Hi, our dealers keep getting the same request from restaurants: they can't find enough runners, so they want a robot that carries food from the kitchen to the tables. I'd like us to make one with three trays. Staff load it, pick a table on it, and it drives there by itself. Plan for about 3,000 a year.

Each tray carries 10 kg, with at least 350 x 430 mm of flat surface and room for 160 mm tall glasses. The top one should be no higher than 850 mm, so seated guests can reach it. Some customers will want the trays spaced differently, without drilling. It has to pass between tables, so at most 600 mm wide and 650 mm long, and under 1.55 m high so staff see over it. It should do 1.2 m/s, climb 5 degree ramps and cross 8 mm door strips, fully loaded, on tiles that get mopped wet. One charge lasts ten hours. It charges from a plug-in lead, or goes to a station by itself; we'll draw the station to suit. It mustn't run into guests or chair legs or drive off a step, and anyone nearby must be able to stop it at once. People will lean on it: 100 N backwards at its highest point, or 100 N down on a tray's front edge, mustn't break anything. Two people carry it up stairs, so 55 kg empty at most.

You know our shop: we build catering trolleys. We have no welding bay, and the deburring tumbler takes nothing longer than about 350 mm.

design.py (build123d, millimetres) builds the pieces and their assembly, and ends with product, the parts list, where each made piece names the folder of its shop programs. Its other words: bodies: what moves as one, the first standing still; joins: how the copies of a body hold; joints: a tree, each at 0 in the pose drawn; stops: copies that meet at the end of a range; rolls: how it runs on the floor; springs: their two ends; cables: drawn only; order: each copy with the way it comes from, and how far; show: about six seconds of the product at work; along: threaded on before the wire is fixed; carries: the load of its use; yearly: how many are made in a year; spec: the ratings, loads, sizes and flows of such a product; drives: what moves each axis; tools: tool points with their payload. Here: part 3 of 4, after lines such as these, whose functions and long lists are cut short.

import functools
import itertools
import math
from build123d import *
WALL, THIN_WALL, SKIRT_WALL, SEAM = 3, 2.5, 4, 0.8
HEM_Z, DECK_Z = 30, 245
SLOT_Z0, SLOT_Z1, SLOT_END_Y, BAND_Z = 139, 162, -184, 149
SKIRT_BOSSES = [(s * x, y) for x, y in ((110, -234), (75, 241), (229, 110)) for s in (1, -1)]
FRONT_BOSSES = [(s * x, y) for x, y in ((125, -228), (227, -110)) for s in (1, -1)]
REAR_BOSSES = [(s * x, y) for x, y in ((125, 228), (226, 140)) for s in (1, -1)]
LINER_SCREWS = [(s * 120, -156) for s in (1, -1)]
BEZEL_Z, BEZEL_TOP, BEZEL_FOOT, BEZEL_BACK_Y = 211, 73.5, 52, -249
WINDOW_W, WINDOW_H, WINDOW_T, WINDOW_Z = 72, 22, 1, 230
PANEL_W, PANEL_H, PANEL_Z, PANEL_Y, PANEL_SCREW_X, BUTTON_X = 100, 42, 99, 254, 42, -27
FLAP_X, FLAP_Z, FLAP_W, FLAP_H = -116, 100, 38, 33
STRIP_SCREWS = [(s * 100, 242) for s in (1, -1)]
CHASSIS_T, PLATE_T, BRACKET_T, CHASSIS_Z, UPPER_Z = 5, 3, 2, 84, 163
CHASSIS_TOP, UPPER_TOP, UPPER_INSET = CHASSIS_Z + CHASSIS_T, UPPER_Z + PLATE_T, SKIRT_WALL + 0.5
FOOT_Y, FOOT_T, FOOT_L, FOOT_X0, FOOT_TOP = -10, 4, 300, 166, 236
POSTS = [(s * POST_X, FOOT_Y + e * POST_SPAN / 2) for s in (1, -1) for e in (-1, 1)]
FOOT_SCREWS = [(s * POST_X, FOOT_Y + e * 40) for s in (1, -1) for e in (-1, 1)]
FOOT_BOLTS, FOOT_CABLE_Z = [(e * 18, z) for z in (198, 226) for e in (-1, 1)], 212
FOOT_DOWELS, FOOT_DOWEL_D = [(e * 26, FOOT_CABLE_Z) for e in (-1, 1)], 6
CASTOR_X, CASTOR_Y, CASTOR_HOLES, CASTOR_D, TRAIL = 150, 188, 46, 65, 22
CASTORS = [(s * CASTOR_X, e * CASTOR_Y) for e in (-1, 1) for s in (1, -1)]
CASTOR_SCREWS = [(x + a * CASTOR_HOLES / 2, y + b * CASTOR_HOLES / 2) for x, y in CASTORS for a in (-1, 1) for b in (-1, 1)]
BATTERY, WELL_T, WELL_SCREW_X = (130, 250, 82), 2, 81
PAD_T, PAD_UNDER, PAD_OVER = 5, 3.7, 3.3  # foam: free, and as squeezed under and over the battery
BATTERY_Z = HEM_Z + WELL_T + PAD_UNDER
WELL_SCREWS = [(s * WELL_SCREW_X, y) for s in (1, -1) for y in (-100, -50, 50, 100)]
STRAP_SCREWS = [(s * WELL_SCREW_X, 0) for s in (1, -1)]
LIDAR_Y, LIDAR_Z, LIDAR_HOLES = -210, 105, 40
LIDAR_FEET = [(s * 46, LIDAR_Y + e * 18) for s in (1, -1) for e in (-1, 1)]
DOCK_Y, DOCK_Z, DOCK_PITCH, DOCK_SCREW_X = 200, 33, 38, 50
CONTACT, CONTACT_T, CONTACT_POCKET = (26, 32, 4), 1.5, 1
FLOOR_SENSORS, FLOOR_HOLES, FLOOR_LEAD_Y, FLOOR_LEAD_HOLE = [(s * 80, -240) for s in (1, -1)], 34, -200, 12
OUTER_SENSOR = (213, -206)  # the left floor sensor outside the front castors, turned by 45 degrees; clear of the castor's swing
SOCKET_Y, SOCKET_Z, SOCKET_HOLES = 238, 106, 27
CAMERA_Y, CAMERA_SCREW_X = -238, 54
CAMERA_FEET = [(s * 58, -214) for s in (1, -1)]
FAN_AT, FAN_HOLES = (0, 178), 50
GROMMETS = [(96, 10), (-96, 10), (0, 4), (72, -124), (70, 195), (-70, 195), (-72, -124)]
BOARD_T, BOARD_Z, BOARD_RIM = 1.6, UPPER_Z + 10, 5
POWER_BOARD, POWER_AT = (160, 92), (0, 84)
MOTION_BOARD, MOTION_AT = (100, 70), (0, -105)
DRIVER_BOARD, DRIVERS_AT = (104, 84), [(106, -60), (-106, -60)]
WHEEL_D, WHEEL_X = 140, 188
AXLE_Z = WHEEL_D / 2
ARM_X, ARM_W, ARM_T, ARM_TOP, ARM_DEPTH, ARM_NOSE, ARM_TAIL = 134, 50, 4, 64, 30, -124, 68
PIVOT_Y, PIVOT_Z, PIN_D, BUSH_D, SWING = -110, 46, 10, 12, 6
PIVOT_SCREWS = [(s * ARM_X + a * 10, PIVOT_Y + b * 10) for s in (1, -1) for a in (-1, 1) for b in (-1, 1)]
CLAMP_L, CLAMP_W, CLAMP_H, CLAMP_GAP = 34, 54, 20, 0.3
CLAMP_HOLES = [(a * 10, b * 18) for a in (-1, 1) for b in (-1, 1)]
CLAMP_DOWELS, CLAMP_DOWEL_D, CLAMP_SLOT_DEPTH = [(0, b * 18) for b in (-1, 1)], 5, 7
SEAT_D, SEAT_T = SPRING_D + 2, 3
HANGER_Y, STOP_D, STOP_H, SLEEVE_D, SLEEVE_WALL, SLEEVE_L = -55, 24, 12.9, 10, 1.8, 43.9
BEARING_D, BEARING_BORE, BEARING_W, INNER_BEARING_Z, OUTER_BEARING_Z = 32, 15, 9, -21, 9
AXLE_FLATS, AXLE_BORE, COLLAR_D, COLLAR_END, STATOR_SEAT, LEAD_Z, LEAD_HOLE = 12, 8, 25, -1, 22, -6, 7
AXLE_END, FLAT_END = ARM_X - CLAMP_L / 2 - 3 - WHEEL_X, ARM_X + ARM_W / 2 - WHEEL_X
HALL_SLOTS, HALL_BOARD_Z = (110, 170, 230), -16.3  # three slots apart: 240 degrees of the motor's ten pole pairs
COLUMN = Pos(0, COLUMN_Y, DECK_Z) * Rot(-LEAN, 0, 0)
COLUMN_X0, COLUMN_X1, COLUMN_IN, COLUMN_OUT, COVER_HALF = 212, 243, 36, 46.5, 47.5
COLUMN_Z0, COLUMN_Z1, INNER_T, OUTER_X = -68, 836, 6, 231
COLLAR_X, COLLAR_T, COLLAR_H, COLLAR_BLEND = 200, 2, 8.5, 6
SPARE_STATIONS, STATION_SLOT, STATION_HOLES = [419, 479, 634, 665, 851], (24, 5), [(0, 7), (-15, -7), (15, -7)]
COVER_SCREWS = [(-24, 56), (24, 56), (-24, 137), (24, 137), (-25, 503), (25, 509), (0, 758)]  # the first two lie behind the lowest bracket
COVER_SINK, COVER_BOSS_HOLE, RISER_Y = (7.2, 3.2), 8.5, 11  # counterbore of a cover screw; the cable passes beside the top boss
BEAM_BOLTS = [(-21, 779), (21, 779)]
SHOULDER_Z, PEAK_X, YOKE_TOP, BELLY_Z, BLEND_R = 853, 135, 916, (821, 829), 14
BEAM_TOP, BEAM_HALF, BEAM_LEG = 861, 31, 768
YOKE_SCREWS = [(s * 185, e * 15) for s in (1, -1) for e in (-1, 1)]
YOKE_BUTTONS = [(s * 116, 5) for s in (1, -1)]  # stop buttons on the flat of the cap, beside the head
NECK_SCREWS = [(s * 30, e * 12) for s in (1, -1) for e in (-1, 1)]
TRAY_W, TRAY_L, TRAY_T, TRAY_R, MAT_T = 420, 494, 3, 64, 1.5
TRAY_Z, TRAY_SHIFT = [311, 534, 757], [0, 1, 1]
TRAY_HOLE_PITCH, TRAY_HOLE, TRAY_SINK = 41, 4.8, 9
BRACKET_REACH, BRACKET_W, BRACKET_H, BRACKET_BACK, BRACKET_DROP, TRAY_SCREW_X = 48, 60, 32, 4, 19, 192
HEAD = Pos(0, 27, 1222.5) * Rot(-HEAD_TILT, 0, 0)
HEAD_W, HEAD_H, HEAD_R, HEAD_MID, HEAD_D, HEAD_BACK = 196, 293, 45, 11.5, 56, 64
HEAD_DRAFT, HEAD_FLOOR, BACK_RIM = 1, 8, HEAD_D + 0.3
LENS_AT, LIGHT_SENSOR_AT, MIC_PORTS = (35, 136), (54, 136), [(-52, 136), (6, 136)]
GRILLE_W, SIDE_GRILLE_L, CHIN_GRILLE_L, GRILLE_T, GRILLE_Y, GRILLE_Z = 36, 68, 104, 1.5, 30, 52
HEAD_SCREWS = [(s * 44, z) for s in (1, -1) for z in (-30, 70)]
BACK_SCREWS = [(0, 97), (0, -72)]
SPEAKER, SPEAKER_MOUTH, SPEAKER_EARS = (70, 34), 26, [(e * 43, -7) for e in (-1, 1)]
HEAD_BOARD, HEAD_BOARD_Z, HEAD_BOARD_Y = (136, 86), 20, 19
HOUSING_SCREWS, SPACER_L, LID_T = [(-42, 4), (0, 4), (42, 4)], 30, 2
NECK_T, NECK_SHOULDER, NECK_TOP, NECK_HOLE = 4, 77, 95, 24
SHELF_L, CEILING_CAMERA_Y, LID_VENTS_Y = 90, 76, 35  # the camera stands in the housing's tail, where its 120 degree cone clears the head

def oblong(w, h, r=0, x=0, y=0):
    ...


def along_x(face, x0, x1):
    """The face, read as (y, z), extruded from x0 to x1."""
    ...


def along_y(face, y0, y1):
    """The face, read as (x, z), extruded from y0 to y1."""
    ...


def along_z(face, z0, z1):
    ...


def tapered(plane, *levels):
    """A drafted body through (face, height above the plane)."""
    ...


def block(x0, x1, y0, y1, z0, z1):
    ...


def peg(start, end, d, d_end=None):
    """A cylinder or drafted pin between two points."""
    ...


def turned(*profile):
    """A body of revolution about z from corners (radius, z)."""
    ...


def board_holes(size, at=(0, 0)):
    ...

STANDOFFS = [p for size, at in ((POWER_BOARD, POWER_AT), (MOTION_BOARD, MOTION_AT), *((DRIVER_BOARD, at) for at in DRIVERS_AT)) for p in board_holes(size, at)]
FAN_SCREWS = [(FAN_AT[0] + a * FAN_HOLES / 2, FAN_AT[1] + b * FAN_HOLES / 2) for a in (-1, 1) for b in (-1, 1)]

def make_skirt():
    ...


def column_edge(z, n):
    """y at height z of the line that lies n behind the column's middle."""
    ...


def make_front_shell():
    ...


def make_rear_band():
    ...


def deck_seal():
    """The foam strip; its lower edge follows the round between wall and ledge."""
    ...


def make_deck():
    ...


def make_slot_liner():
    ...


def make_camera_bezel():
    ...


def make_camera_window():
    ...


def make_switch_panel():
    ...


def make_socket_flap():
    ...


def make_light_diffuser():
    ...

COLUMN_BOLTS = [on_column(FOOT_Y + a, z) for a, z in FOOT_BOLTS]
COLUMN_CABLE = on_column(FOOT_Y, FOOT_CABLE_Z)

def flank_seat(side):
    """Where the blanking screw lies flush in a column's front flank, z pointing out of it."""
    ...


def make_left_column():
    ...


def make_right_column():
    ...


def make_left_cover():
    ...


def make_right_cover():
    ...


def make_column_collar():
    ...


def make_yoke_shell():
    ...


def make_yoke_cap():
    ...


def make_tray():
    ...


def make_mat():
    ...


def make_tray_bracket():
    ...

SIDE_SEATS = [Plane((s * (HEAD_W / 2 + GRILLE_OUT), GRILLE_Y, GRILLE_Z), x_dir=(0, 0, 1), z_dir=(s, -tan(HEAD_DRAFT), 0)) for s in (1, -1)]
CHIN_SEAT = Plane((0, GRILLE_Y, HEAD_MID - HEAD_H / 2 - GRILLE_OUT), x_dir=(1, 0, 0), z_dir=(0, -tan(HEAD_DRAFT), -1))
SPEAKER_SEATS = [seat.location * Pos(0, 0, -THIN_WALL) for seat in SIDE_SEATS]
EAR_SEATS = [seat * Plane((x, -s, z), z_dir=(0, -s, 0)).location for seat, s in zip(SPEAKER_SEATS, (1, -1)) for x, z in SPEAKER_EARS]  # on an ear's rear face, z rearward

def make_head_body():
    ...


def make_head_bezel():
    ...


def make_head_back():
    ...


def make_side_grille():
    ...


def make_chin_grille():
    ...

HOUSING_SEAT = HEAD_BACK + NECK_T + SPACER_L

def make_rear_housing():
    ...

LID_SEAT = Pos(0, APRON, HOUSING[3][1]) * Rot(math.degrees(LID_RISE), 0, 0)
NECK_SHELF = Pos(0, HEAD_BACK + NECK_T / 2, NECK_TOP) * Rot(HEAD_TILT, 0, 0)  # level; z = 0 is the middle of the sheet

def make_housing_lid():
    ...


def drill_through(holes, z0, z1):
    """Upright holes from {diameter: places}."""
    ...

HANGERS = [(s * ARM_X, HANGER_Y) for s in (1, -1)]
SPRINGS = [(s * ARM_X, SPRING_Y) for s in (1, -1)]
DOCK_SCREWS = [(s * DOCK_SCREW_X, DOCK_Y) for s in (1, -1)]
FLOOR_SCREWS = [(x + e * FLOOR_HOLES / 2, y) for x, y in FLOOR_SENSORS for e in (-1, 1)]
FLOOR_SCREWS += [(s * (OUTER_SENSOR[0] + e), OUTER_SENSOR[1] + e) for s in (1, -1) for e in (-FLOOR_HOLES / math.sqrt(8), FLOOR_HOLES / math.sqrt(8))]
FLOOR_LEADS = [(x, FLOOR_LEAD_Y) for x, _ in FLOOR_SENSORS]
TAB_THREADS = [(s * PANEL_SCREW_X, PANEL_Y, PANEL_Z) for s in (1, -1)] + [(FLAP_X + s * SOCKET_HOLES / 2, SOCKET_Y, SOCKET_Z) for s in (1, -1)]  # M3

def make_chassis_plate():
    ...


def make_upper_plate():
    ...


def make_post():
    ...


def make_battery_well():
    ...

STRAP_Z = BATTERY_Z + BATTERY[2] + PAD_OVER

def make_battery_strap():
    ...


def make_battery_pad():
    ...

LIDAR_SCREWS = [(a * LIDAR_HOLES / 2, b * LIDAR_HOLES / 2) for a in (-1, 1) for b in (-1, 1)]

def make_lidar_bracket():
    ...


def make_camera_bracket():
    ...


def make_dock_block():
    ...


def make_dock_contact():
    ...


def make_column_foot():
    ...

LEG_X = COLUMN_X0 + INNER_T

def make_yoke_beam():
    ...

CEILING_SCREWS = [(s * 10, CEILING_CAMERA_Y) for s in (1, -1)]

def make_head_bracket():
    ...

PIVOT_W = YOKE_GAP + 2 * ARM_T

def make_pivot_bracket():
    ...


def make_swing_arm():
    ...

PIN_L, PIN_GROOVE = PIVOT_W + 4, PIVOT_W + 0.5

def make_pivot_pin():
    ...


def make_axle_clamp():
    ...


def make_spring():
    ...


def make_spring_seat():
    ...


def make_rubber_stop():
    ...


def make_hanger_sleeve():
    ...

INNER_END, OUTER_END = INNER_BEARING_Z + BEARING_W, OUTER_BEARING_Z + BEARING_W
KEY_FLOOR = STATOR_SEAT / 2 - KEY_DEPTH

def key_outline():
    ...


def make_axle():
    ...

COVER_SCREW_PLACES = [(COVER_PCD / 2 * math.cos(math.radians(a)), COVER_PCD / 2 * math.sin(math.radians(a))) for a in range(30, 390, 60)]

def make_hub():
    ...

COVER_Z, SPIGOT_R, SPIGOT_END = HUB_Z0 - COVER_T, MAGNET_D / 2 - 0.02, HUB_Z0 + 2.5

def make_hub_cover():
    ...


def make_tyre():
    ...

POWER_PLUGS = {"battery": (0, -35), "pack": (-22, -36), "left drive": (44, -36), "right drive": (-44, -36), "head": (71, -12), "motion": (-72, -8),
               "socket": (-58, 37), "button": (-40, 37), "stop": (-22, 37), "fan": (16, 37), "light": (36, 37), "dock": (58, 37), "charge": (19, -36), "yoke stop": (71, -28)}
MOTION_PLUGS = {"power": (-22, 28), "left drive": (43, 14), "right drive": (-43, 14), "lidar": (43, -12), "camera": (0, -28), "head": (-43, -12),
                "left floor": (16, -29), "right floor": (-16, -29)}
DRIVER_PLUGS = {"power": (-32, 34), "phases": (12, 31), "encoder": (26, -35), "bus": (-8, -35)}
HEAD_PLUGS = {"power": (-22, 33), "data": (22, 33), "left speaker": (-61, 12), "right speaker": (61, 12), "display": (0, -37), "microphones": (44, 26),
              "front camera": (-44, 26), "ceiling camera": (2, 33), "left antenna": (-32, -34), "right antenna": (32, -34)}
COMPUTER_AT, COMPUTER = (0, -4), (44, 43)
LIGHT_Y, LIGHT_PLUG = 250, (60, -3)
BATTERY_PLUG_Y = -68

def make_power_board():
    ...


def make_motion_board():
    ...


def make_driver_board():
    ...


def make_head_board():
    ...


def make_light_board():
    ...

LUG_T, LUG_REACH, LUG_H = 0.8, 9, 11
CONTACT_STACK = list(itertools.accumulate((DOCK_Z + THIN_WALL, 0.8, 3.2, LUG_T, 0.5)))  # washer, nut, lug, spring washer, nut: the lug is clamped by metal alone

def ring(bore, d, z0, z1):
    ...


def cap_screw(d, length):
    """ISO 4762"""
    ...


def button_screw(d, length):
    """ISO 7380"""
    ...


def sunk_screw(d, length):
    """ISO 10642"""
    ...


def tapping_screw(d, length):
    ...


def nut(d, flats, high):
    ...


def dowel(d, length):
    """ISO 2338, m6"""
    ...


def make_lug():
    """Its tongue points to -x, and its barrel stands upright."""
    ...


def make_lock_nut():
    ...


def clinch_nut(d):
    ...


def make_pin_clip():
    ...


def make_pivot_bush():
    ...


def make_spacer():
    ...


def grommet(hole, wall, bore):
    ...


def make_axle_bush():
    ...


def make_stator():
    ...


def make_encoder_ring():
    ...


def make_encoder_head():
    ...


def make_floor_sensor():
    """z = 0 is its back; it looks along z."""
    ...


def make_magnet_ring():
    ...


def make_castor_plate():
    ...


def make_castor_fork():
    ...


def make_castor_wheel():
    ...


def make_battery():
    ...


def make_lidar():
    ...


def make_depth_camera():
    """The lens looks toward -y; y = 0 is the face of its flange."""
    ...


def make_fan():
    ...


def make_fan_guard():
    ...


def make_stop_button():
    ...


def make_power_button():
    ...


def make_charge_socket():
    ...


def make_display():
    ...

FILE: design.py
def make_front_camera():
    eye = LIGHT_SENSOR_AT[0] - LENS_AT[0]
    return along_z(oblong(36, 22, 2, 7), -4, 0).fuse(turned((0, 0), (6.8, 0), (6.8, 10.3), (4, 10.3), (4, 9.5), (0, 9.5)), peg((eye, 0, 0), (eye, 0, 10.3), 3.6))


def make_microphone():
    return turned((0, -2), (6, -2), (6, 0), (3, 0), (3, HEAD_INSIDE - 2), (1.5, HEAD_INSIDE - 2), (1.5, HEAD_INSIDE - 3), (0, HEAD_INSIDE - 3))


def make_ceiling_camera():
    body = along_z(oblong(30, 26, 3), 0, 12) + turned((0, 12), (8, 12), (8, 27), (6, 27), (0, 28.5))
    return body.cut(*drill_through({3: [(x, 0) for x, _ in CEILING_SCREWS]}, -1, 7))


def make_speaker():
    ears = [along_y(oblong(22, 10, 3, x * 0.86, z + 0.5), -1, 1) - peg((x, -2, z), (x, 2, z), 3.2) for x, z in SPEAKER_EARS]
    body = along_z(oblong(*SPEAKER, 17), -2, 0).fuse(tapered(Plane.XY, (oblong(36, 20, 9), -14), (oblong(56, 28, 13), -2)), *ears)
    return body - along_z(oblong(54, SPEAKER_MOUTH - 2, 12), -1.4, 1)


def make_computer():
    with BuildPart() as computer:
        Box(*COMPUTER, 6, align=(Align.CENTER, Align.CENTER, Align.MIN))
        with Locations((0, 0, 6)), GridLocations(5.3, 1, 9, 1):
            Box(1.4, COMPUTER[1], 14, align=(Align.CENTER, Align.CENTER, Align.MIN))  # fins of its heat sink
    return computer.part


def facing(at, way, x_dir=None):
    """A place whose z points along way."""
    return Plane(at, x_dir=x_dir, z_dir=way).location


UP, DOWN, REAR, AHEAD = (0, 0, 1), (0, 0, -1), (0, 1, 0), (0, -1, 0)
SIDES = (1, -1)  # left, right


def on_top(places, z):
    return [Pos(x, y, z) for x, y in places]


def from_below(places, z):
    return [Pos(x, y, z) * Rot(180, 0, 0) for x, y in places]


def from_rear(places, y):
    return [facing((x, y, z), REAR, (1, 0, 0)) for x, z in places]


WHEELS = [facing((s * WHEEL_X, 0, AXLE_Z), (s, 0, 0), UP) for s in SIDES]
ARMS = [Pos(s * ARM_X, 0, 0) for s in SIDES]
TURNS = [Rot(0, 0, 0), Rot(0, 0, 180)]
STUDS = [Pos(0, DOCK_Y, 0) * turn * Pos(DOCK_PITCH / 2, 0, 0) for turn in TURNS]
FEET = [Pos(0, FOOT_Y, 0) * turn for turn in TURNS]
BRACKETS = [Pos(0, column_edge(z - BRACKET_DROP, 0), z) * turn * Pos(COLUMN_X0, 0, 0) for z in TRAY_Z for turn in TURNS]
TRAYS = [Pos(0, column_edge(z - BRACKET_DROP, 0) - k * TRAY_HOLE_PITCH, z) for z, k in zip(TRAY_Z, TRAY_SHIFT)]
HEAD_INSIDE = HEAD_FLOOR + THIN_WALL
HEAD_BOARD_AT = HEAD * facing((0, HEAD_BOARD_Y, HEAD_BOARD_Z), REAR, (-1, 0, 0))

if __name__ == "__main__":
    m4x8, m5x8, m5x10, m6x16, m3x6, m3x8 = button_screw(4, 8), button_screw(5, 8), cap_screw(5, 10), cap_screw(6, 16), button_screw(3, 6), button_screw(3, 8)
    post, pad, dock_contact, column_foot, collar = make_post(), make_battery_pad(), make_dock_contact(), make_column_foot(), make_column_collar()
    castor_plate, castor_fork, castor_wheel = make_castor_plate(), make_castor_fork(), make_castor_wheel()
    pivot_bracket, swing_arm, pivot_pin, pin_clip, bush, clamp = make_pivot_bracket(), make_swing_arm(), make_pivot_pin(), make_pin_clip(), make_pivot_bush(), make_axle_clamp()
    spring, seat, rubber_stop, sleeve, m5_clinch, m6_clinch = make_spring(), make_spring_seat(), make_rubber_stop(), make_hanger_sleeve(), clinch_nut(5), clinch_nut(6)
    plate_grommet, foot_grommet, axle_bush, lock_nut = grommet(20, PLATE_T, 11.5), grommet(18, FOOT_T + INNER_T, 14), make_axle_bush(), make_lock_nut()
    axle, hub, hub_cover, tyre, stator, magnet_ring = make_axle(), make_hub(), make_hub_cover(), make_tyre(), make_stator(), make_magnet_ring()
    inner_ring, outer_ring, key = ring(BEARING_BORE, 20.4, 0, BEARING_W), ring(20.5, BEARING_D, 0, BEARING_W), along_x(key_outline(), KEY_FLOOR, KEY_FLOOR + 4)
    encoder_ring, read_head, floor_sensor, floor_grommet = make_encoder_ring(), make_encoder_head(), make_floor_sensor(), grommet(FLOOR_LEAD_HOLE, CHASSIS_T, 6)
    lug, m4_washer, spring_washer, clamp_dowel, foot_dowel = make_lug(), ring(4.3, 9, 0, 0.8), ring(4.3, 9, 0, 0.5), dowel(CLAMP_DOWEL_D, 10), dowel(FOOT_DOWEL_D, 10)
    driver_board, standoff, stud, m4_nut, washer = make_driver_board(), ring(3, 4.2, 0, 10), peg((0, 0, 0), (0, 0, 16), 4), nut(4, 7, 3.2), ring(6.4, 18, 0, 1.6)
    tray, mat, tray_bracket, side_grille, speaker, spacer, antenna = make_tray(), make_mat(), make_tray_bracket(), make_side_grille(), make_speaker(), make_spacer(), block(-22, 22, 0, 1, -7, 7)
    microphone, lead_bush = make_microphone(), ring(LEAD_HOLE - 0.8, LEAD_HOLE + 0.1, AXLE_BORE / 2, COLLAR_D / 2)
    stop_button, stop_nut = make_stop_button(), nut(16, 19, 3)
    assembly = Compound(children=[
        Pos(0, 0, 0) * make_chassis_plate(),  # Chassis plate-1
        *[at * castor_plate for at in on_top(CASTORS, 0)],  # Castor plate
        *[at * castor_fork for at in on_top(CASTORS, 0)],  # Castor fork
        *[facing((x, y + TRAIL, CASTOR_D / 2), (1, 0, 0)) * castor_wheel for x, y in CASTORS],  # Castor wheel
        *[at * m5x8 for at in from_below(CASTOR_SCREWS, CHASSIS_Z - 2.5)],  # Castor screw
        Pos(0, 0, 0) * make_battery_well(),  # Battery well-1
        *[at * m5x8 for at in from_below(WELL_SCREWS, CHASSIS_Z - WELL_T)],  # Well screw
        *[Pos(0, y, z) * pad for y, z in ((-75, HEM_Z + WELL_T), (75, HEM_Z + WELL_T), (0, STRAP_Z - PAD_T))],  # Battery pad
        Pos(0, 0, BATTERY_Z) * make_battery(),  # Battery-1
        Pos(0, 0, 0) * make_battery_strap(),  # Battery strap-1
        *[at * m5x8 for at in on_top(STRAP_SCREWS, CHASSIS_TOP + WELL_T)],  # Strap screw
        *[at * post for at in on_top(POSTS, CHASSIS_TOP)],  # Post
        *[at * m6x16 for at in from_below(POSTS, CHASSIS_Z)],  # Lower post screw
        Pos(0, DOCK_Y, CHASSIS_Z) * grommet(20, CHASSIS_T, 14),  # Dock grommet-1
        Pos(0, DOCK_Y, 0) * make_dock_block(),  # Dock block-1
        *[Pos(s * DOCK_PITCH / 2, DOCK_Y, DOCK_Z - CONTACT_T) * dock_contact for s in SIDES],  # Dock contact
        *[Pos(s * DOCK_PITCH / 2, DOCK_Y, DOCK_Z - CONTACT_T) * stud for s in SIDES],  # Contact stud
        *[at * Pos(0, 0, CONTACT_STACK[0]) * m4_washer for at in STUDS],  # Contact washer
        *[at * Pos(0, 0, z) * m4_nut for z in (CONTACT_STACK[1], CONTACT_STACK[4]) for at in STUDS],  # Contact nut
        *[at * Pos(0, 0, CONTACT_STACK[2]) * lug for at in STUDS],  # Contact lug
        *[at * Pos(0, 0, CONTACT_STACK[3]) * spring_washer for at in STUDS],  # Lug washer
        *[at * m4x8 for at in from_below(DOCK_SCREWS, CHASSIS_Z - WALL)],  # Dock screw
        *[at * Pos(0, PIVOT_Y, 0) * pivot_bracket for at in ARMS],  # Pivot bracket
        *[at * m5x10 for at in from_below(PIVOT_SCREWS, CHASSIS_Z - ARM_T)],  # Pivot screw
        *[at * swing_arm for at in ARMS],  # Swing arm
        *[at * facing((e * ARM_W / 2, PIVOT_Y, PIVOT_Z), (e, 0, 0)) * bush for at in ARMS for e in SIDES],  # Pivot bush
        *[facing((s * (ARM_X + PIVOT_W / 2), PIVOT_Y, PIVOT_Z), (s, 0, 0)) * pivot_pin for s in SIDES],  # Pivot pin
        *[facing((s * (ARM_X + PIVOT_W / 2 - PIN_GROOVE - 1.05), PIVOT_Y, PIVOT_Z), (s, 0, 0), UP) * pin_clip for s in SIDES],  # Pin clip
        *[at * sleeve for at in on_top(HANGERS, CHASSIS_Z - SLEEVE_L)],  # Hanger sleeve
        *[at * rubber_stop for z in (CHASSIS_Z - STOP_H, CHASSIS_Z - SLEEVE_L) for at in on_top(HANGERS, z)],  # Rubber stop
        *[at * washer for at in from_below(HANGERS, CHASSIS_Z - SLEEVE_L)],  # Hanger washer
        *[at * cap_screw(6, 55) for at in from_below(HANGERS, CHASSIS_Z - SLEEVE_L - 1.6)],  # Hanger bolt
        *[at * seat for at in on_top(SPRINGS, ARM_TOP) + from_below(SPRINGS, UPPER_Z)],  # Spring seat
        *[at * m3x8 for at in on_top(SPRINGS, ARM_TOP + SEAT_T) + from_below(SPRINGS, UPPER_Z - SEAT_T)],  # Seat screw
        *[at * spring for at in on_top(SPRINGS, ARM_TOP + SEAT_T)],  # Spring
        *[at * Pos(0, 0, ARM_TOP + CLAMP_GAP) * clamp for at in ARMS],  # Axle clamp
        *[arm * at * clamp_dowel for arm in ARMS for at in on_top(CLAMP_DOWELS, ARM_TOP - ARM_T)],  # Clamp dowel
        *[arm * at * m6x16 for arm in ARMS for at in from_below(CLAMP_HOLES, ARM_TOP - ARM_T)],  # Clamp screw
        *[at * axle for at in WHEELS],  # Axle
        *[at * key for at in WHEELS],  # Stator key
        *[at * facing((0, 0, LEAD_Z), (s, 0, 0)) * lead_bush for at in WHEELS for s in SIDES],  # Lead bush
        *[at * Pos(0, 0, AXLE_END) * axle_bush for at in WHEELS],  # Axle bush
        *[at * stator for at in WHEELS],  # Stator
        *[at * read_head for at in WHEELS],  # Encoder head
        *[at * Pos(0, 0, z) * inner_ring for at in WHEELS for z in (INNER_BEARING_Z, OUTER_BEARING_Z)],  # Bearing inner ring
        *[at * Pos(0, 0, z) * outer_ring for at in WHEELS for z in (INNER_BEARING_Z, OUTER_BEARING_Z)],  # Bearing outer ring
        *[at * hub for at in WHEELS],  # Hub
        *[at * magnet_ring for at in WHEELS],  # Magnet ring
        *[at * tyre for at in WHEELS],  # Tyre
        *[at * hub_cover for at in WHEELS],  # Hub cover
        *[at * encoder_ring for at in WHEELS],  # Encoder ring
        *[wheel * at * button_screw(3, 10) for wheel in WHEELS for at in from_below(COVER_SCREW_PLACES, COVER_Z)],  # Hub screw
        Pos(0, LIDAR_Y, 0) * make_lidar_bracket(),  # Lidar bracket-1
        Pos(0, LIDAR_Y, LIDAR_Z) * make_lidar(),  # Lidar-1
        *[Pos(0, LIDAR_Y, 0) * at * m3x8 for at in from_below(LIDAR_SCREWS, LIDAR_Z - 2)],  # Lidar screw
        *[at * button_screw(4, 6) for at in from_below(LIDAR_FEET, CHASSIS_Z - BRACKET_T)],  # Lidar bracket screw
        *[at * floor_sensor for at in from_below(FLOOR_SENSORS, CHASSIS_Z) + [Pos(s * OUTER_SENSOR[0], OUTER_SENSOR[1], CHASSIS_Z) * Rot(0, 0, 45 * s) * Rot(180, 0, 0) for s in SIDES]],  # Floor sensor
        *[at * m3x6 for at in from_below(FLOOR_SCREWS, CHASSIS_Z - 2)],  # Floor sensor screw
        *[at * floor_grommet for at in on_top(FLOOR_LEADS, CHASSIS_Z)],  # Floor grommet
        facing((FLAP_X, SOCKET_Y, SOCKET_Z), REAR, (1, 0, 0)) * make_charge_socket(),  # Charge socket-1
        *[facing((x, y + 2, z), REAR) * m3x6 for x, y, z in TAB_THREADS[2:]],  # Socket screw
        Pos(0, 0, 0) * make_skirt(),  # Skirt-1
        *[at * m4x8 for at in on_top(SKIRT_BOSSES, CHASSIS_TOP + WALL)],  # Skirt screw
        Pos(0, 0, 0) * make_socket_flap(),  # Socket flap-1
        Pos(0, 0, 0) * make_switch_panel(),  # Switch panel-1
        *[at * stop_button for at in [facing((0, PANEL_Y + THIN_WALL, PANEL_Z), REAR)] + [COLUMN * seat_at for seat_at in on_top(YOKE_BUTTONS, YOKE_TOP)]],  # Stop button
        *[at * stop_nut for at in [facing((0, PANEL_Y, PANEL_Z), AHEAD, (1, 0, 0))] + [COLUMN * seat_at for seat_at in from_below(YOKE_BUTTONS, YOKE_TOP - WALL)]],  # Stop button nut
        facing((BUTTON_X, PANEL_Y + THIN_WALL, PANEL_Z), REAR) * make_power_button(),  # Power button-1
        facing((BUTTON_X, PANEL_Y, PANEL_Z), AHEAD, UP) * nut(12, 14, 2.5),  # Power button nut-1
        *[facing((x, y + THIN_WALL, z), REAR) * m3x6 for x, y, z in TAB_THREADS[:2]],  # Panel screw
        Pos(0, 0, 0) * make_slot_liner(),  # Slot liner-1
        Pos(0, 0, 0) * make_light_diffuser(),  # Light diffuser-1
        Pos(0, LIGHT_Y, BAND_Z + 2) * make_light_board(),  # Light board-1

        *[at * tapping_screw(2.9, 13) for at in on_top(STRIP_SCREWS, BAND_Z + 2 + BOARD_T)],  # Light screw
        Pos(0, 0, 0) * make_upper_plate(),  # Upper plate-1
        *[at * standoff for at in on_top(STANDOFFS, UPPER_Z)],  # Standoff
        *[at * plate_grommet for at in on_top(GROMMETS, UPPER_Z)],  # Grommet
        *[at * tapping_screw(2.9, 13) for at in on_top(LINER_SCREWS, UPPER_TOP)],  # Liner screw
        *[at * column_foot for at in FEET],  # Column foot
        *[at * facing((COLUMN_X0 - FOOT_T, y, z), (-1, 0, 0)) * m6_clinch for at in FEET for y, z in FOOT_BOLTS],  # Foot nut
        *[at * facing((COLUMN_X0 - FOOT_T, y, z), (1, 0, 0)) * foot_dowel for at in FEET for y, z in FOOT_DOWELS],  # Foot dowel
        *[at * cap_screw(6, 20) for at in on_top(POSTS, UPPER_TOP + FOOT_T)],  # Upper post screw
        *[at * cap_screw(5, 16) for at in on_top(FOOT_SCREWS, UPPER_TOP + FOOT_T)],  # Foot screw
        *[at * lock_nut for at in from_below(FOOT_SCREWS, UPPER_Z)],  # Foot lock nut
        Pos(*POWER_AT, BOARD_Z) * make_power_board(),  # Power board-1
        Pos(*MOTION_AT, BOARD_Z) * make_motion_board(),  # Motion board-1
        *[at * driver_board for at in on_top(DRIVERS_AT, BOARD_Z)],  # Driver board
        *[at * m3x6 for at in on_top(STANDOFFS, BOARD_Z + BOARD_T)],  # Board screw
        Pos(*FAN_AT, UPPER_TOP) * make_fan(),  # Fan-1
        Pos(*FAN_AT, UPPER_TOP + 15) * make_fan_guard(),  # Fan guard-1
        *[at * button_screw(3, 20) for at in on_top(FAN_SCREWS, UPPER_TOP + 16.5)],  # Fan screw
        Pos(0, 0, 0) * make_front_shell(),  # Front shell-1
        Pos(0, 0, 0) * make_rear_band(),  # Rear band-1
        *[at * m3x6 for at in on_top(FRONT_BOSSES + REAR_BOSSES, UPPER_TOP + WALL)],  # Shell screw
        Pos(0, 0, 0) * make_camera_bezel(),  # Camera bezel-1
        facing((0, BEZEL_BACK_Y, WINDOW_Z), REAR, (1, 0, 0)) * make_camera_window(),  # Camera window-1
        Pos(0, 0, 0) * make_camera_bracket(),  # Camera bracket-1
        Pos(0, CAMERA_Y + 2, WINDOW_Z) * make_depth_camera(),  # Depth camera-1
        *[at * tapping_screw(2.9, 13) for at in from_rear([(s * CAMERA_SCREW_X, WINDOW_Z) for s in SIDES], CAMERA_Y + 4)],  # Camera screw
        *[at * m3x6 for at in on_top(CAMERA_FEET, UPPER_TOP + 2)],  # Camera bracket screw
        Pos(0, 0, 0) * make_deck(),  # Deck-1
        Pos(0, 0, 0) * deck_seal(),  # Deck seal-1
        COLUMN * make_left_column(),  # Left column-1
        COLUMN * make_right_column(),  # Right column-1
        *[COLUMN * facing((s * LEG_X, y, z), (s, 0, 0)) * m6x16 for s in SIDES for y, z in COLUMN_BOLTS],  # Column bolt
        *[COLUMN * flank_seat(s).location * sunk_screw(3, 6) for s in SIDES],  # Blanking screw
        *[facing((s * LEG_X, FOOT_Y, FOOT_CABLE_Z), (-s, 0, 0)) * foot_grommet for s in SIDES],  # Foot grommet
        *[Pos(0, column_edge(DECK_Z + COLLAR_H / 2, 0), DECK_Z) * turn * collar for turn in TURNS],  # Column collar
        COLUMN * make_yoke_shell(),  # Yoke shell-1
        COLUMN * make_yoke_beam(),  # Yoke beam-1
        *[COLUMN * at * m5_clinch for at in from_below(NECK_SCREWS, BEAM_TOP - PLATE_T)],  # Neck nut
        *[COLUMN * facing((s * (LEG_X + PLATE_T), y, z), (s, 0, 0)) * cap_screw(5, 8) for s in SIDES for y, z in BEAM_BOLTS],  # Beam bolt
        COLUMN * make_yoke_cap(),  # Yoke cap-1
        *[COLUMN * at * tapping_screw(3.9, 19) for at in from_below(YOKE_SCREWS, BEAM_TOP - PLATE_T - THIN_WALL)],  # Yoke screw
        COLUMN * make_head_bracket(),  # Head bracket-1
        *[COLUMN * at * m5x10 for at in on_top(NECK_SCREWS, BEAM_TOP + NECK_T)],  # Neck screw
        COLUMN * Pos(0, 0, BEAM_TOP - PLATE_T) * grommet(NECK_HOLE, PLATE_T + NECK_T, 20),  # Neck grommet-1
        HEAD * NECK_SHELF * Pos(0, CEILING_CAMERA_Y, NECK_T / 2) * make_ceiling_camera(),  # Ceiling camera-1
        *[HEAD * NECK_SHELF * at * m3x8 for at in from_below(CEILING_SCREWS, -NECK_T / 2)],  # Ceiling camera screw
        HEAD * make_head_body(),  # Head body-1
        HEAD * make_display(),  # Display-1
        HEAD * make_head_bezel(),  # Head bezel-1
        *[HEAD * at.location * side_grille for at in SIDE_SEATS],  # Side grille
        HEAD * CHIN_SEAT.location * make_chin_grille(),  # Chin grille-1
        *[HEAD * at * speaker for at in SPEAKER_SEATS],  # Speaker
        *[HEAD * at * tapping_screw(2.9, 9.5) for at in EAR_SEATS],  # Speaker screw
        HEAD * facing((LENS_AT[0], HEAD_INSIDE, LENS_AT[1]), AHEAD, (1, 0, 0)) * make_front_camera(),  # Front camera-1
        *[HEAD * facing((x, HEAD_INSIDE, z), AHEAD) * microphone for x, z in MIC_PORTS],  # Microphone
        *[HEAD * Pos(s * 52, HEAD_INSIDE, -90) * antenna for s in SIDES],  # Antenna
        HEAD_BOARD_AT * make_head_board(),  # Head board-1
        HEAD_BOARD_AT * Pos(*COMPUTER_AT, BOARD_T) * make_computer(),  # Computer-1
        *[HEAD_BOARD_AT * at * tapping_screw(2.9, 9.5) for at in on_top(board_holes(HEAD_BOARD), BOARD_T)],  # Head board screw
        HEAD * make_head_back(),  # Head back-1
        *[HEAD * at * tapping_screw(3.9, 13) for at in from_rear(BACK_SCREWS, HEAD_BACK)],  # Back screw
        *[HEAD * at * tapping_screw(3.9, 19) for at in from_rear(HEAD_SCREWS, HEAD_BACK + NECK_T)],  # Head screw
        *[HEAD * at * spacer for at in from_rear(HOUSING_SCREWS, HEAD_BACK + NECK_T)],  # Housing spacer
        HEAD * make_rear_housing(),  # Rear housing-1
        *[HEAD * at * m4x8 for at in from_rear(HOUSING_SCREWS, HOUSING_SEAT + THIN_WALL)],  # Housing screw
        HEAD * LID_SEAT * make_housing_lid(),  # Housing lid-1
        COLUMN * make_left_cover(),  # Left cover-1
        COLUMN * make_right_cover(),  # Right cover-1
        *[COLUMN * facing((s * (COLUMN_X0 + COVER_SINK[1]), y, z), (-s, 0, 0)) * tapping_screw(3.5, 13) for s in SIDES for y, z in COVER_SCREWS],  # Cover screw
        *[at * tray_bracket for at in BRACKETS],  # Tray bracket
        *[at * facing((-BRACKET_BACK, a, b - BRACKET_DROP), (-1, 0, 0)) * button_screw(4, 10) for at in BRACKETS for a, b in STATION_HOLES],  # Bracket screw
        *[at * tray for at in TRAYS],  # Tray
        *[at * Pos(TRAY_SCREW_X - COLUMN_X0, e * TRAY_HOLE_PITCH / 2, TRAY_T) * sunk_screw(4, 10) for at in BRACKETS for e in SIDES],  # Tray screw
        *[at * Pos(0, 0, TRAY_T) * mat for at in TRAYS],  # Mat
    ])


def made(name, material, finish, **more):
    return {name: {"folder": name.lower().replace(" ", "_"), "material": material, "finish": finish, **more}}


def bought(what, *names, **more):
    return {name: {"bought": what, **more} for name in names}


def unit(what, name, finish, grams, material="ABS", **more):
    return bought(what, name, finish=finish, grams=grams, material=material, **more)


def thread(d, start, end, male=False, pitch=None):
    return {"male": male, "d": d, "pitch": pitch or {3: 0.5, 4: 0.7, 5: 0.8, 6: 1}[d], "from": list(start), "to": list(end)}


def copies(name, count, first=1):
    return [f"{name}-{k}" for k in range(first, first + count)]


def put(names, way=None, travel=40, **more):
    step = {"put": [names] if isinstance(names, str) else names, **more}
    return {**step, "from": [round(v, 4) for v in way], "travel": travel} if way else step


def group(name, *steps):
    return {"group": name, "steps": list(steps)}


def at(place, x=0, y=0, z=0):
    return [round(v, 2) for v in (place * Pos(x, y, z)).position]


def toward(place, x, y, z):
    return [round(v, 4) for v in (place * Pos(x, y, z)).position - place.position]


GREY, DARK, WHITE, BLACK, STEEL = "#7d7f82 plastic", "#3c3d40 plastic", "#f4f4f4 plastic", "black plastic", "mild steel S235"
SIDE_NAMES = ("left", "right")
CASTOR_NAMES = ("front left", "front right", "rear left", "rear right")
ALONG_COLUMN, BEHIND_HEAD, BEFORE_HEAD = toward(COLUMN, 0, 0, 1), toward(HEAD, 0, 1, 0), toward(HEAD, 0, -1, 0)
CASTOR = "swivel castor, 65 mm polyurethane wheel, 40 kg"
MOTOR = "frameless outer-rotor brushless motor, 24 V 150 W, 6 N m, 20 poles, three Hall sensors in its slots"
BEARING = "ball bearing 6002-2RS, 15 x 32 x 9, sealed on both sides"


def drive_steps(k, s):
    """Builds one wheel on its arm, and pins the arm in."""
    out, inward, n = (s, 0, 0), (-s, 0, 0), 2 * k - 1
    bearing = lambda j: [f"Bearing inner ring-{j}", f"Bearing outer ring-{j}"]
    return [
        group(f"hub {k}", put(f"Hub-{k}"), put(f"Tyre-{k}", out, 50), put(f"Magnet ring-{k}", inward, 40), put(bearing(n + 1), inward, 45)),
        group(f"hub cover {k}", put(f"Hub cover-{k}"), put(bearing(n), out, 15), put(f"Encoder ring-{k}", out, 10)),
        group(f"stator {k}", put(f"Stator-{k}"), put(f"Encoder head-{k}", inward, 20)),
        group(f"wheel {k}", put(f"Axle-{k}"), put(f"Stator key-{k}", UP, 15), put(f"Lead bush-{n}", UP, 10), put(f"Lead bush-{n + 1}", DOWN, 10), put(f"Axle bush-{k}", inward, 15),
              put(f"@stator {k}", out, 40), put(f"@hub {k}", out, 45), put(f"@hub cover {k}", inward, 70),
              put(copies("Hub screw", 6, 6 * k - 5), inward, 15)),
        group(f"drive {k}", put(f"Swing arm-{k}"), put(f"Pivot bush-{n}", (1, 0, 0), 10), put(f"Pivot bush-{n + 1}", (-1, 0, 0), 10), put(f"Spring seat-{k}", UP, 20), put(f"Seat screw-{k}", UP, 25),
              put(copies("Clamp dowel", 2, n), UP, 15), put(f"@wheel {k}", out, 60), put(f"Axle clamp-{k}", UP, 30), put(copies("Clamp screw", 4, 4 * k - 3), DOWN, 45)),
        group(f"hanger {k}", put(f"Hanger sleeve-{k}"), put(f"Rubber stop-{k}", UP, 15)),
        put(f"@hanger {k}", DOWN, 60), put(f"@drive {k}", DOWN, 130), put(f"Pivot pin-{k}", out, 70), put(f"Pin clip-{k}", DOWN, 20),
        put(f"Rubber stop-{k + 2}", DOWN, 25), put(f"Hanger washer-{k}", DOWN, 15), put(f"Hanger bolt-{k}", DOWN, 65)]


def foot_steps(k, s):
    """Dowels and bolts a column to its foot on the bench, and stands both on the upper plate."""
    out, inward = (s, 0, 0), (-s, 0, 0)
    return [group(f"column {k}", put(f"Column foot-{k}"), put(copies("Foot nut", 4, 4 * k - 3), inward, 10), put(copies("Foot dowel", 2, 2 * k - 1), out, 15),
                  put(f"{SIDE_NAMES[k - 1].title()} column-1", out, 15), put(copies("Column bolt", 4, 4 * k - 3), out, 50), put(f"Foot grommet-{k}", inward, 20),
                  put(f"Blanking screw-{k}", toward(COLUMN * flank_seat(s).location, 0, 0, 1), 15)), put(f"@column {k}", UP, 30)]


def tray_steps(k):
    steps = []
    for j, s in zip((2 * k - 1, 2 * k), SIDES):
        steps += [put(f"Tray bracket-{j}", (-s, 0, 0), 20), put(copies("Bracket screw", 3, 3 * j - 2), (-s, 0, 0), 60)]
    return steps + [put(f"Tray-{k}", path=[[0, 0, 5], [0, -520, 0]]), put(copies("Tray screw", 4, 4 * k - 3), UP, 20), put(f"Mat-{k}", path=[[0, 0, 20], [0, -520, 0]])]


LEFTWARD, RIGHTWARD, PLUG_H = (1, 0, 0), (-1, 0, 0), 5
PLUG_Z = BOARD_Z + BOARD_T + PLUG_H


def way_point(point, way, place=Location(), body="frame"):
    return [body, at(place, *point), toward(place, *Vector(way).normalized())]


def cable(d, colour, *points):
    """A cable through (point, way), (point, way, place) or (point, way, place, body)."""
    return {"d": d, "finish": f"{colour} rubber", "through": [way_point(*p) for p in points]}


def hop(a, b, rise, place=Location(), lift=UP):
    """Out of one upright socket or grommet, over in an arch, and down into the next."""
    a, b, lift = Vector(a), Vector(b), Vector(lift)
    across = b - a - lift * (b - a).dot(lift)
    top = max(a.dot(lift), b.dot(lift)) + rise
    level = lambda p: p + lift * (top - p.dot(lift))
    run = across.normalized() * min(rise, across.length / 2)
    crown = [level(a + run), level(b - run)] if across.length > 2.6 * rise else [level((a + b) / 2)]
    return [(tuple(a), tuple(lift), place), *[(tuple(p), tuple(across), place) for p in crown], (tuple(b), tuple(-lift), place)]


def socket(plugs, centre):
    return {name: (centre[0] + x, centre[1] + y, PLUG_Z) for name, (x, y) in plugs.items()}


def through_plate(k, dx=0, dy=0, z=PLUG_Z):
    return GROMMETS[k][0] + dx, GROMMETS[k][1] + dy, z


POWER, MOTION, DRIVERS = socket(POWER_PLUGS, POWER_AT), socket(MOTION_PLUGS, MOTION_AT), [socket(DRIVER_PLUGS, centre) for centre in DRIVERS_AT]
IN_HEAD = {name: (-x, HEAD_BOARD_Y + BOARD_T + PLUG_H, HEAD_BOARD_Z + y) for name, (x, y) in HEAD_PLUGS.items()}
UNDER_PLATE = UPPER_Z - 3


def from_power(d, colour, name, k, dx, dy, rise, *rest):
    """From the power board down through a grommet."""
    return cable(d, colour, *hop(POWER[name], through_plate(k, dx, dy), rise), (through_plate(k, dx, dy, UNDER_PLATE), DOWN), *rest)


def battery_loop(x, s, z=138):
    """Slack for lowering the battery with its well before it is unplugged."""
    return [((x, 26, z), REAR), ((x + 23 * s, 49, z), (s, 0, 0)), ((x + 46 * s, 26, z), AHEAD), ((x + 46 * s, -5, z - 2), AHEAD),
            ((x + 23 * s, -36, z - 7), (-3 * s, -1, -0.3)), ((x, BATTERY_PLUG_Y, z - 11), AHEAD)]


def wheel_cables(k, s):
    """Three phase wires and the sensor lead: down through a grommet, in a loop to the hollow axle, and out of its cross hole. Then the link from the Hall sensors."""
    on_wheel = lambda *points: [(p, way, WHEELS[k], f"{SIDE_NAMES[k]} arm") for p, way in points]
    def lead(d, colour, name, u, v, rise, *end):
        gap, x = (1.3 * s * u, 1.3 * v), s * (97 + u)
        start = Vector(DRIVERS[k][name]) + Vector(*gap) * (name == "phases")
        return cable(d, colour, *hop(start, through_plate(k, *gap), rise + v), (through_plate(k, *gap, UNDER_PLATE), DOWN), ((x, 30, 140 + v), REAR), ((x, 52 + v, 114), DOWN),
                     ((x, 14.5, AXLE_Z - v), AHEAD), *on_wheel(((-v, -s * u, AXLE_END - 3), UP), *end))
    def phase(colour, u, v, x, y, across, z):
        return lead(2.2, colour, "phases", u, v, 22, ((x, -s * y, LEAD_Z + z - 7.5), UP), ((x + 7.5, -s * across, LEAD_Z + z), LEFTWARD), ((26, -s * across, LEAD_Z + z), LEFTWARD))
    return [phase("yellow", 0.55, 1.95, -2.4, 0.6, 0.2, 1.9), phase("blue", 2.2, 0, -0.9, 2.4, 1.7, 0.1), phase("green", 0.55, -1.95, 0, 0.3, -0.6, -0.3),
            lead(3, "grey", "encoder", -1.9, 0, 40, ((1.3, s * 2, LEAD_Z - 8.5), UP), ((-8.5, s * 0.6, LEAD_Z + 1.3), RIGHTWARD), ((-14, s * 0.6, LEAD_Z + 1.3), RIGHTWARD)),
            cable(1.2, "grey", *on_wheel(((-23.2, 0, INNER_END + 3), DOWN), ((-23.2, 0, HALL_BOARD_Z + 5.2), DOWN), ((-28, 0, HALL_BOARD_Z + 0.4), RIGHTWARD)))]


def floor_lead(side, s, k):
    (x, y), gap = FLOOR_SENSORS[s < 0], (s * 3.4, 0)
    return cable(2.5, "grey", *hop(MOTION[f"{side} floor"], through_plate(k, *gap), 22), (through_plate(k, *gap, UNDER_PLATE), DOWN), ((x, -165, 120), AHEAD),
                 ((x, FLOOR_LEAD_Y, CHASSIS_TOP + 4), DOWN), ((x, FLOOR_LEAD_Y, CHASSIS_Z - 1), DOWN), ((x, FLOOR_LEAD_Y - 9, CHASSIS_Z - 10), AHEAD), ((x, y + 7, CHASSIS_Z - 8), AHEAD))


def riser(d, colour, s, start, approach, name):
    """Through the column's foot, up its hollow, along the yoke beam and, in a loop for plugging, into the back of the head."""
    n, z = COLUMN_CABLE
    hollow, run = (LEG_X + OUTER_X) / 2 + 0.2, BEAM_TOP - 16
    x, _, height = IN_HEAD[name]
    return cable(d, colour, (start, UP), *approach, ((s * (COLUMN_X0 - 6), n, z - 4), (s, 0, 0), COLUMN), ((s * hollow, n, z + 14), UP, COLUMN), ((s * hollow, RISER_Y, 400), UP, COLUMN),
                 ((s * hollow, RISER_Y, BEAM_LEG), UP, COLUMN),
                 ((s * hollow, 0, run - 17), UP, COLUMN), ((s * (hollow - 17), 0, run), (-s, 0, 0), COLUMN), ((s * 22, 0, run), (-s, 0, 0), COLUMN), ((s * 5, 0, run + 17), UP, COLUMN),
                 ((x, 118, 20), UP, HEAD), ((x, 92, height), AHEAD, HEAD), (IN_HEAD[name], AHEAD, HEAD))


def yoke_stop_leads():
    """Beside the head's supply up the left column and over the yoke beam to the left stop button; then the link behind the neck to the right one."""
    (n, z), (x, y) = COLUMN_CABLE, YOKE_BUTTONS[0]
    hollow, run, end = (LEG_X + OUTER_X) / 2 + 0.2, BEAM_TOP + 7, YOKE_TOP - 32
    return [cable(3, "yellow", (POWER["yoke stop"], UP), ((100, 47, 212), (1, -0.4, 0)), ((176, FOOT_Y - 4, FOOT_CABLE_Z - 1), (1, -0.1, 0)),
                  ((COLUMN_X0 - 6, n - 4.3, z - 2.5), LEFTWARD, COLUMN), ((hollow, n - 4.3, z + 10), UP, COLUMN), ((hollow, -RISER_Y, 400), UP, COLUMN), ((hollow, -RISER_Y, BEAM_LEG), UP, COLUMN),
                  ((hollow, -5, BEAM_TOP - 33), UP, COLUMN), ((COLUMN_X0, -3.5, BEAM_TOP - 4), (-1, 0, 1), COLUMN), ((190, 0, run + 1), RIGHTWARD, COLUMN),
                  ((x + 18, y, run), RIGHTWARD, COLUMN), ((x + 2.5, y, end), UP, COLUMN)),
            cable(3, "yellow", ((x - 2.5, y, end), DOWN, COLUMN), ((94, 26, run), (-0.8, 0.6, 0), COLUMN), ((0, 34, run), RIGHTWARD, COLUMN),
                  ((-94, 26, run), (-0.8, -0.6, 0), COLUMN), ((-x, y, end), UP, COLUMN))]


def outer_floor_link(s):
    """From the plug of a floor sensor under the nose, along the underside of the chassis, to the one outside the castor."""
    x, y = FLOOR_SENSORS[s < 0]
    return cable(2.5, "grey", ((x + 6 * s, y + 7, CHASSIS_Z - 8), REAR), ((x + 28 * s, y + 15, CHASSIS_Z - 4), (s, 0, 0)),
                 ((s * (OUTER_SENSOR[0] - 9.2), OUTER_SENSOR[1] - 9.2, CHASSIS_Z - 7), (s, 1, 0)))


def in_head(d, colour, name, *rest):
    return cable(d, colour, (IN_HEAD[name], REAR, HEAD), *[(p, way, HEAD) for p, way in rest])


def pair(lead, across):
    """A red and a black wire side by side along one way."""
    beside = lambda s: [[body, [round(p + s * a, 2) for p, a in zip(point, across)], way] for body, point, way in lead["through"]]
    return [{**lead, "finish": f"{colour} rubber", "through": beside(s)} for s, colour in zip(SIDES, ("red", "black"))]


def speaker_leads(side, s):
    x, y, z = IN_HEAD[f"{side} speaker"]
    lead = in_head(1.3, "red", f"{side} speaker", ((x, y + 12, z + 10), UP), ((s * 70, GRILLE_Y + 2, GRILLE_Z), (s, -0.4, 0)), ((s * (HEAD_W / 2 - 16), GRILLE_Y, GRILLE_Z), (s, 0, 0)))
    return pair(lead, (0.6, 0.5, 0.5))


def brow_lead(d, name, x, depth):
    x0, y, z = IN_HEAD[name]
    return in_head(d, "white", name, ((0.8 * x0, y + 16, z + 14), (-0.01 * x0, 0, 1)), ((x, y + 8, LENS_AT[1] - 20), UP), ((x, HEAD_INSIDE + depth, LENS_AT[1]), AHEAD))


def antenna_lead(side, s):
    x, y, z = IN_HEAD[f"{side} antenna"]
    return cable(1.1, "black", ((x, y - PLUG_H + 1.5, z), DOWN, HEAD), ((x, y - PLUG_H + 1, z - 14), DOWN, HEAD), ((s * 38, HEAD_INSIDE + 1.4, -86), DOWN, HEAD))


# Rails
#   25.9 V, 25 A fuse: battery, lead 1, to the power board. The power button (lead 11) enables the pack through lead 2, which also carries its gauge.
#   25.9 V, 12 A peak, 15 A fuse, twice: power board, relays K1 and K2, leads 3 and 4 (1.5 mm2), to the driver boards.
#     220 ohm across each open relay precharges its drive in 0.5 s; the motion board closes the relays only then.
#   25.9 V, 1 A fuse, not cut by the stop: leads 5, 15 and 16, to the drivers' logic. Each makes its own 12, 5 and 3.3 V.
#   25.9 V, 2 A fuse: power board, lead 30 in the left column, to the head board, which makes 5 V, 3 A twice: for the computer (2.1 A) and the amplifier (1.4 A).
#   12 V, 2 A: converter on the power board, for the relay coils, fan, light strip and, by lead 5, the motion board, which makes 5 and 3.3 V.
#   29.4 V, 6 A in: charge socket (lead 12) and dock contacts (13, 14), each behind its diodes, so that neither is live; 10 A fuse; lead 44 to the pack's charge port.
#     The motion board senses both inputs, and a cord in the socket holds the relays open.
# Loads and inputs
#   Wheel motors, 6 A rated, 15 A peak: bridge of each driver board, 1.5 mm2 FEP wires 20 to 22 and 25 to 27.
#   Hall sensors (links 24 and 29 to the encoder heads) and encoders: 5 V and timer inputs there, leads 23 and 28.
#   Stop buttons, lead 10 to the rear one, lead 47 and link 48 to those on the yoke, all in series: one contact of each opens the coils of K1 and K2; the other blocks the bridges' upper switches and tells the controllers (leads 5, 15, 16).
#   There is no friction brake: the drivers hold the wheels. At a stop, or if the pack cuts out under way, they brake with the lower switches and then
#   short the windings, so that the laden robot creeps at 0.07 m/s on 5 degrees. Switched off, it rolls freely and can be pushed.
#   Fan: 12 V, leads 6 and 7. Light strip: transistor on the motion board, leads 5, 8 and 9.
#   Drivers: CAN from the motion board, leads 15 and 16. Lidar: 12 V and serial port, lead 17. Depth camera: USB hub, lead 18. Floor sensors: 5 V and four inputs, leads 45 and 46, with links 49 and 50 to the outer ones.
#   Ceiling camera (19), base data in the right column (31), front camera (32) and the two microphones (supply and data 33 and 34, links 35 and 36): USB ports of the computer.
#   Speakers: amplifier on the head board, leads 37 to 40. Antennas: 41 and 42. Display and touch glass: flat cable 43.
CABLES = [
    from_power(6.5, "red", "battery", 2, 2.3, 0, 23, *battery_loop(2, 1)),
    from_power(3, "grey", "pack", 2, -1.6, -3.7, 22, *battery_loop(-6, -1)),
    *[cable(6.5, "red", *hop(POWER[f"{side} drive"], driver["power"], 30)) for side, driver in zip(SIDE_NAMES, DRIVERS)],
    cable(5, "grey", *hop(POWER["motion"], MOTION["power"], 44)),
    *pair(cable(1.3, "red", (POWER["fan"], UP), ((16, 130, PLUG_Z + 9), REAR), ((16, 139, PLUG_Z + 2), (0, 0.6, -1)), ((16, FAN_AT[1] - 30, UPPER_TOP + 9), REAR)), (1.2, 0, 0)),
    *pair(from_power(1.3, "red", "light", 4, 0, 4, 26, ((69, 207, BAND_Z + 5.5), REAR), ((LIGHT_PLUG[0], LIGHT_Y + LIGHT_PLUG[1] - 2, BAND_Z + 5.5), REAR)), (1.2, 0, 0)),
    from_power(3, "yellow", "stop", 5, 3.4, -2, 34, ((-34, 190, 112), (1, 0, -0.4)), ((0, PANEL_Y + THIN_WALL - 32, PANEL_Z), REAR)),
    from_power(2.5, "grey", "button", 5, 1, 4, 28, ((-50, 203, 112), (1, 0.3, -0.7)), ((BUTTON_X, PANEL_Y + THIN_WALL - 22, PANEL_Z), REAR)),
    from_power(4.5, "red", "socket", 5, -3, -1, 24, ((-98, 192, 118), (-1, 0, -0.7)), ((FLAP_X, SOCKET_Y - 18, SOCKET_Z), REAR)),
    *[from_power(2.6, colour, "dock", 4, 2 * s, -3, 24, ((36, 196, 127 - 3 * s), RIGHTWARD), ((4 * s, DOCK_Y, CHASSIS_TOP), DOWN), ((s * (DOCK_PITCH / 2 - LUG_REACH), DOCK_Y, CONTACT_STACK[2] + LUG_H), DOWN)) for s, colour in zip(SIDES, ("red", "black"))],
    *[cable(3.6, "green", *hop(MOTION[f"{side} drive"], driver["bus"], 20)) for side, driver in zip(SIDE_NAMES, DRIVERS)],
    cable(3.5, "black", *hop(MOTION["lidar"], through_plate(3), 16), (through_plate(3, z=UNDER_PLATE), DOWN), ((52, -132, 138), RIGHTWARD), ((-30, -132, 132), RIGHTWARD),
          ((-43, -145, 128), AHEAD), ((-30, -158, 124), LEFTWARD), ((-14, -158, 122), LEFTWARD), ((0, -172, LIDAR_Z + 14), AHEAD), ((0, LIDAR_Y + 28, LIDAR_Z + 14), AHEAD)),
    cable(3.5, "black", (MOTION["camera"], UP), ((0, -175, WINDOW_Z - 8), AHEAD), ((0, CAMERA_Y + 24, WINDOW_Z - 5), AHEAD)),
    in_head(2.5, "black", "ceiling camera", ((13, 46, 55), (0.5, 1, 0)), ((16, HEAD_BACK + 4, 54), REAR), ((25, 100, 68), (0, 1, 0.8)), ((27, 133, 102), (0, 0.6, 1)),
            (tuple((NECK_SHELF * Pos(15, CEILING_CAMERA_Y, 9)).position), RIGHTWARD)),
    *wheel_cables(0, 1), *wheel_cables(1, -1),
    riser(5, "red", 1, POWER["head"], [((100, 62, 214), (1, -0.4, 0)), ((176, FOOT_Y + 2, FOOT_CABLE_Z - 4), (1, -0.2, 0))], "power"),
    riser(5, "blue", -1, MOTION["head"], [((-72, -106, 224), (-1, 0.4, 0)), ((-176, FOOT_Y - 4, FOOT_CABLE_Z - 3), (-1, 0.3, 0))], "data"),
    brow_lead(3, "front camera", LENS_AT[0], 4), *pair(brow_lead(1.8, "microphones", MIC_PORTS[0][0] - 2, 2), (1, 0, 0)),
    *pair(cable(1.8, "red", *hop(*[(x + 3, HEAD_INSIDE + 2, z) for x, z in MIC_PORTS], 9, HEAD, REAR)), (0, 0.3, 1)),
    *speaker_leads("left", 1), *speaker_leads("right", -1), *[antenna_lead(side, s) for side, s in zip(SIDE_NAMES, SIDES)],
    cable(0.4, "white", ((0, HEAD_BOARD_Y + BOARD_T + 1, IN_HEAD["display"][2] - 2), DOWN, HEAD), ((0, HEAD_BOARD_Y + BOARD_T + 1, -36), DOWN, HEAD), ((0, HEAD_FLOOR, -50), AHEAD, HEAD)),
    from_power(4.5, "orange", "charge", 2, -3.1, 1.2, 18, *battery_loop(-5, -1, 143)),
    floor_lead("left", 1, 3), floor_lead("right", -1, 6),
    *yoke_stop_leads(), *[outer_floor_link(s) for s in SIDES],
]

product = {
    "name": "Three-tray restaurant delivery robot",
    "yearly": 3000,
    "pieces": {
        **made("Chassis plate", STEEL, "black paint"), **made("Upper plate", STEEL, "black paint"), **made("Battery well", STEEL, "black paint"),
        **made("Battery strap", STEEL, "zinc steel"), **made("Battery pad", "foam", "black foam"), **made("Post", "aluminium 6061-T6", "aluminium"),
        **made("Dock block", "PC-ABS V0", BLACK), **made("Dock contact", "copper", "nickel"),
        **made("Pivot bracket", STEEL, "zinc steel"), **made("Swing arm", STEEL, "zinc steel"), **made("Pivot pin", "stainless steel 303", "stainless steel"),
        **made("Hanger sleeve", STEEL, "zinc steel"), **made("Rubber stop", "rubber NR", "black rubber"), **made("Spring seat", "PA6", BLACK), **made("Spring", "spring steel", "blackened steel"),
        **made("Axle clamp", "aluminium 6061-T6", "aluminium"), **made("Axle", "steel C45", "blackened steel"),
        **made("Hub", "aluminium A380", "aluminium"), **made("Hub cover", "aluminium A380", "aluminium"), **made("Tyre", "rubber NR", "black rubber"),
        **made("Lidar bracket", "aluminium 5052-H32", "aluminium"), **made("Camera bracket", "aluminium 5052-H32", "aluminium"),
        **made("Skirt", "PC-ABS", GREY), **made("Front shell", "PC-ABS", GREY), **made("Rear band", "PC-ABS", WHITE), **made("Deck", "ABS", DARK),
        **made("Slot liner", "ABS", BLACK), **made("Camera bezel", "ABS", GREY), **made("Camera window", "acrylic", DARK),
        **made("Switch panel", "PC-ABS", DARK), **made("Socket flap", "TPE", "#6c6e71 plastic"), **made("Light diffuser", "PC", "#5ae6f5 plastic"),
        **made("Column foot", STEEL, "zinc steel"), **made("Left column", "aluminium 6063-T6", "#7d7f82 paint"), **made("Right column", "aluminium 6063-T6", "#7d7f82 paint"),
        **made("Left cover", "PC-ABS", WHITE), **made("Right cover", "PC-ABS", WHITE), **made("Column collar", "ABS", GREY),
        **made("Yoke beam", STEEL, "zinc steel"), **made("Yoke shell", "PC-ABS", GREY), **made("Yoke cap", "PC-ABS", WHITE), **made("Head bracket", STEEL, "zinc steel"),
        **made("Head body", "PC-ABS", GREY), **made("Head bezel", "PC", "#303134 plastic"), **made("Head back", "PC-ABS", WHITE),
        **made("Rear housing", "PC-ABS", WHITE), **made("Housing lid", "ABS", WHITE), **made("Side grille", "ABS", DARK), **made("Chin grille", "ABS", DARK),
        **made("Tray bracket", "aluminium A380", "#5c5e61 paint"), **made("Tray", "aluminium 5052-H32", "#4c4d50 paint"), **made("Mat", "silicone", "#d2463e rubber"),
        **made("Power board", "FR4", "green"), **made("Motion board", "FR4", "green"), **made("Driver board", "FR4", "green"), **made("Head board", "FR4", "green"), **made("Light board", "FR4", "white"),
        **unit(CASTOR, "Castor plate", "zinc steel", 130, "steel"), **unit(CASTOR, "Castor fork", "zinc steel", 150, "steel"), **unit(CASTOR, "Castor wheel", "dark grey rubber", 90, "TPU"),
        **unit(MOTOR, "Stator", "copper", 850, "steel"), **unit(MOTOR, "Magnet ring", "steel", 340, "steel"),
        **unit("magnetic encoder ring, 32 pole pairs", "Encoder ring", BLACK, 4, "PA6"), **unit("encoder read head, 4096 counts, 5 V", "Encoder head", "green plastic", 3),
        **unit("parallel key DIN 6885, 4 x 4 x 8", "Stator key", "steel", 0.9, "steel"), **unit(BEARING, "Bearing inner ring", "steel", 9, "steel"), **unit(BEARING, "Bearing outer ring", "steel", 21, "steel"),
        **unit("flanged polymer plain bearing 10 x 12 x 5", "Pivot bush", "dark grey plastic", 0.5, "acetal (POM)"),
        **unit("lithium-ion battery pack 25.9 V 24 Ah, with protection board, thermistor, gauge, serial port, enable input and a charge port of its own", "Battery", "blue plastic", 4400),
        **unit("2D time-of-flight lidar, 12 V 2 W", "Lidar", BLACK, 170, threads=[thread(3, (x, y, 0), (x, y, 8)) for x, y in LIDAR_SCREWS]),
        **unit("infrared floor sensor, switching output, 5 V 0.15 W", "Floor sensor", BLACK, 6),
        **unit("depth camera, USB 5 V 2 W", "Depth camera", BLACK, 75), **unit("front camera module with light sensor, USB 5 V 0.5 W", "Front camera", "dark grey plastic", 5),
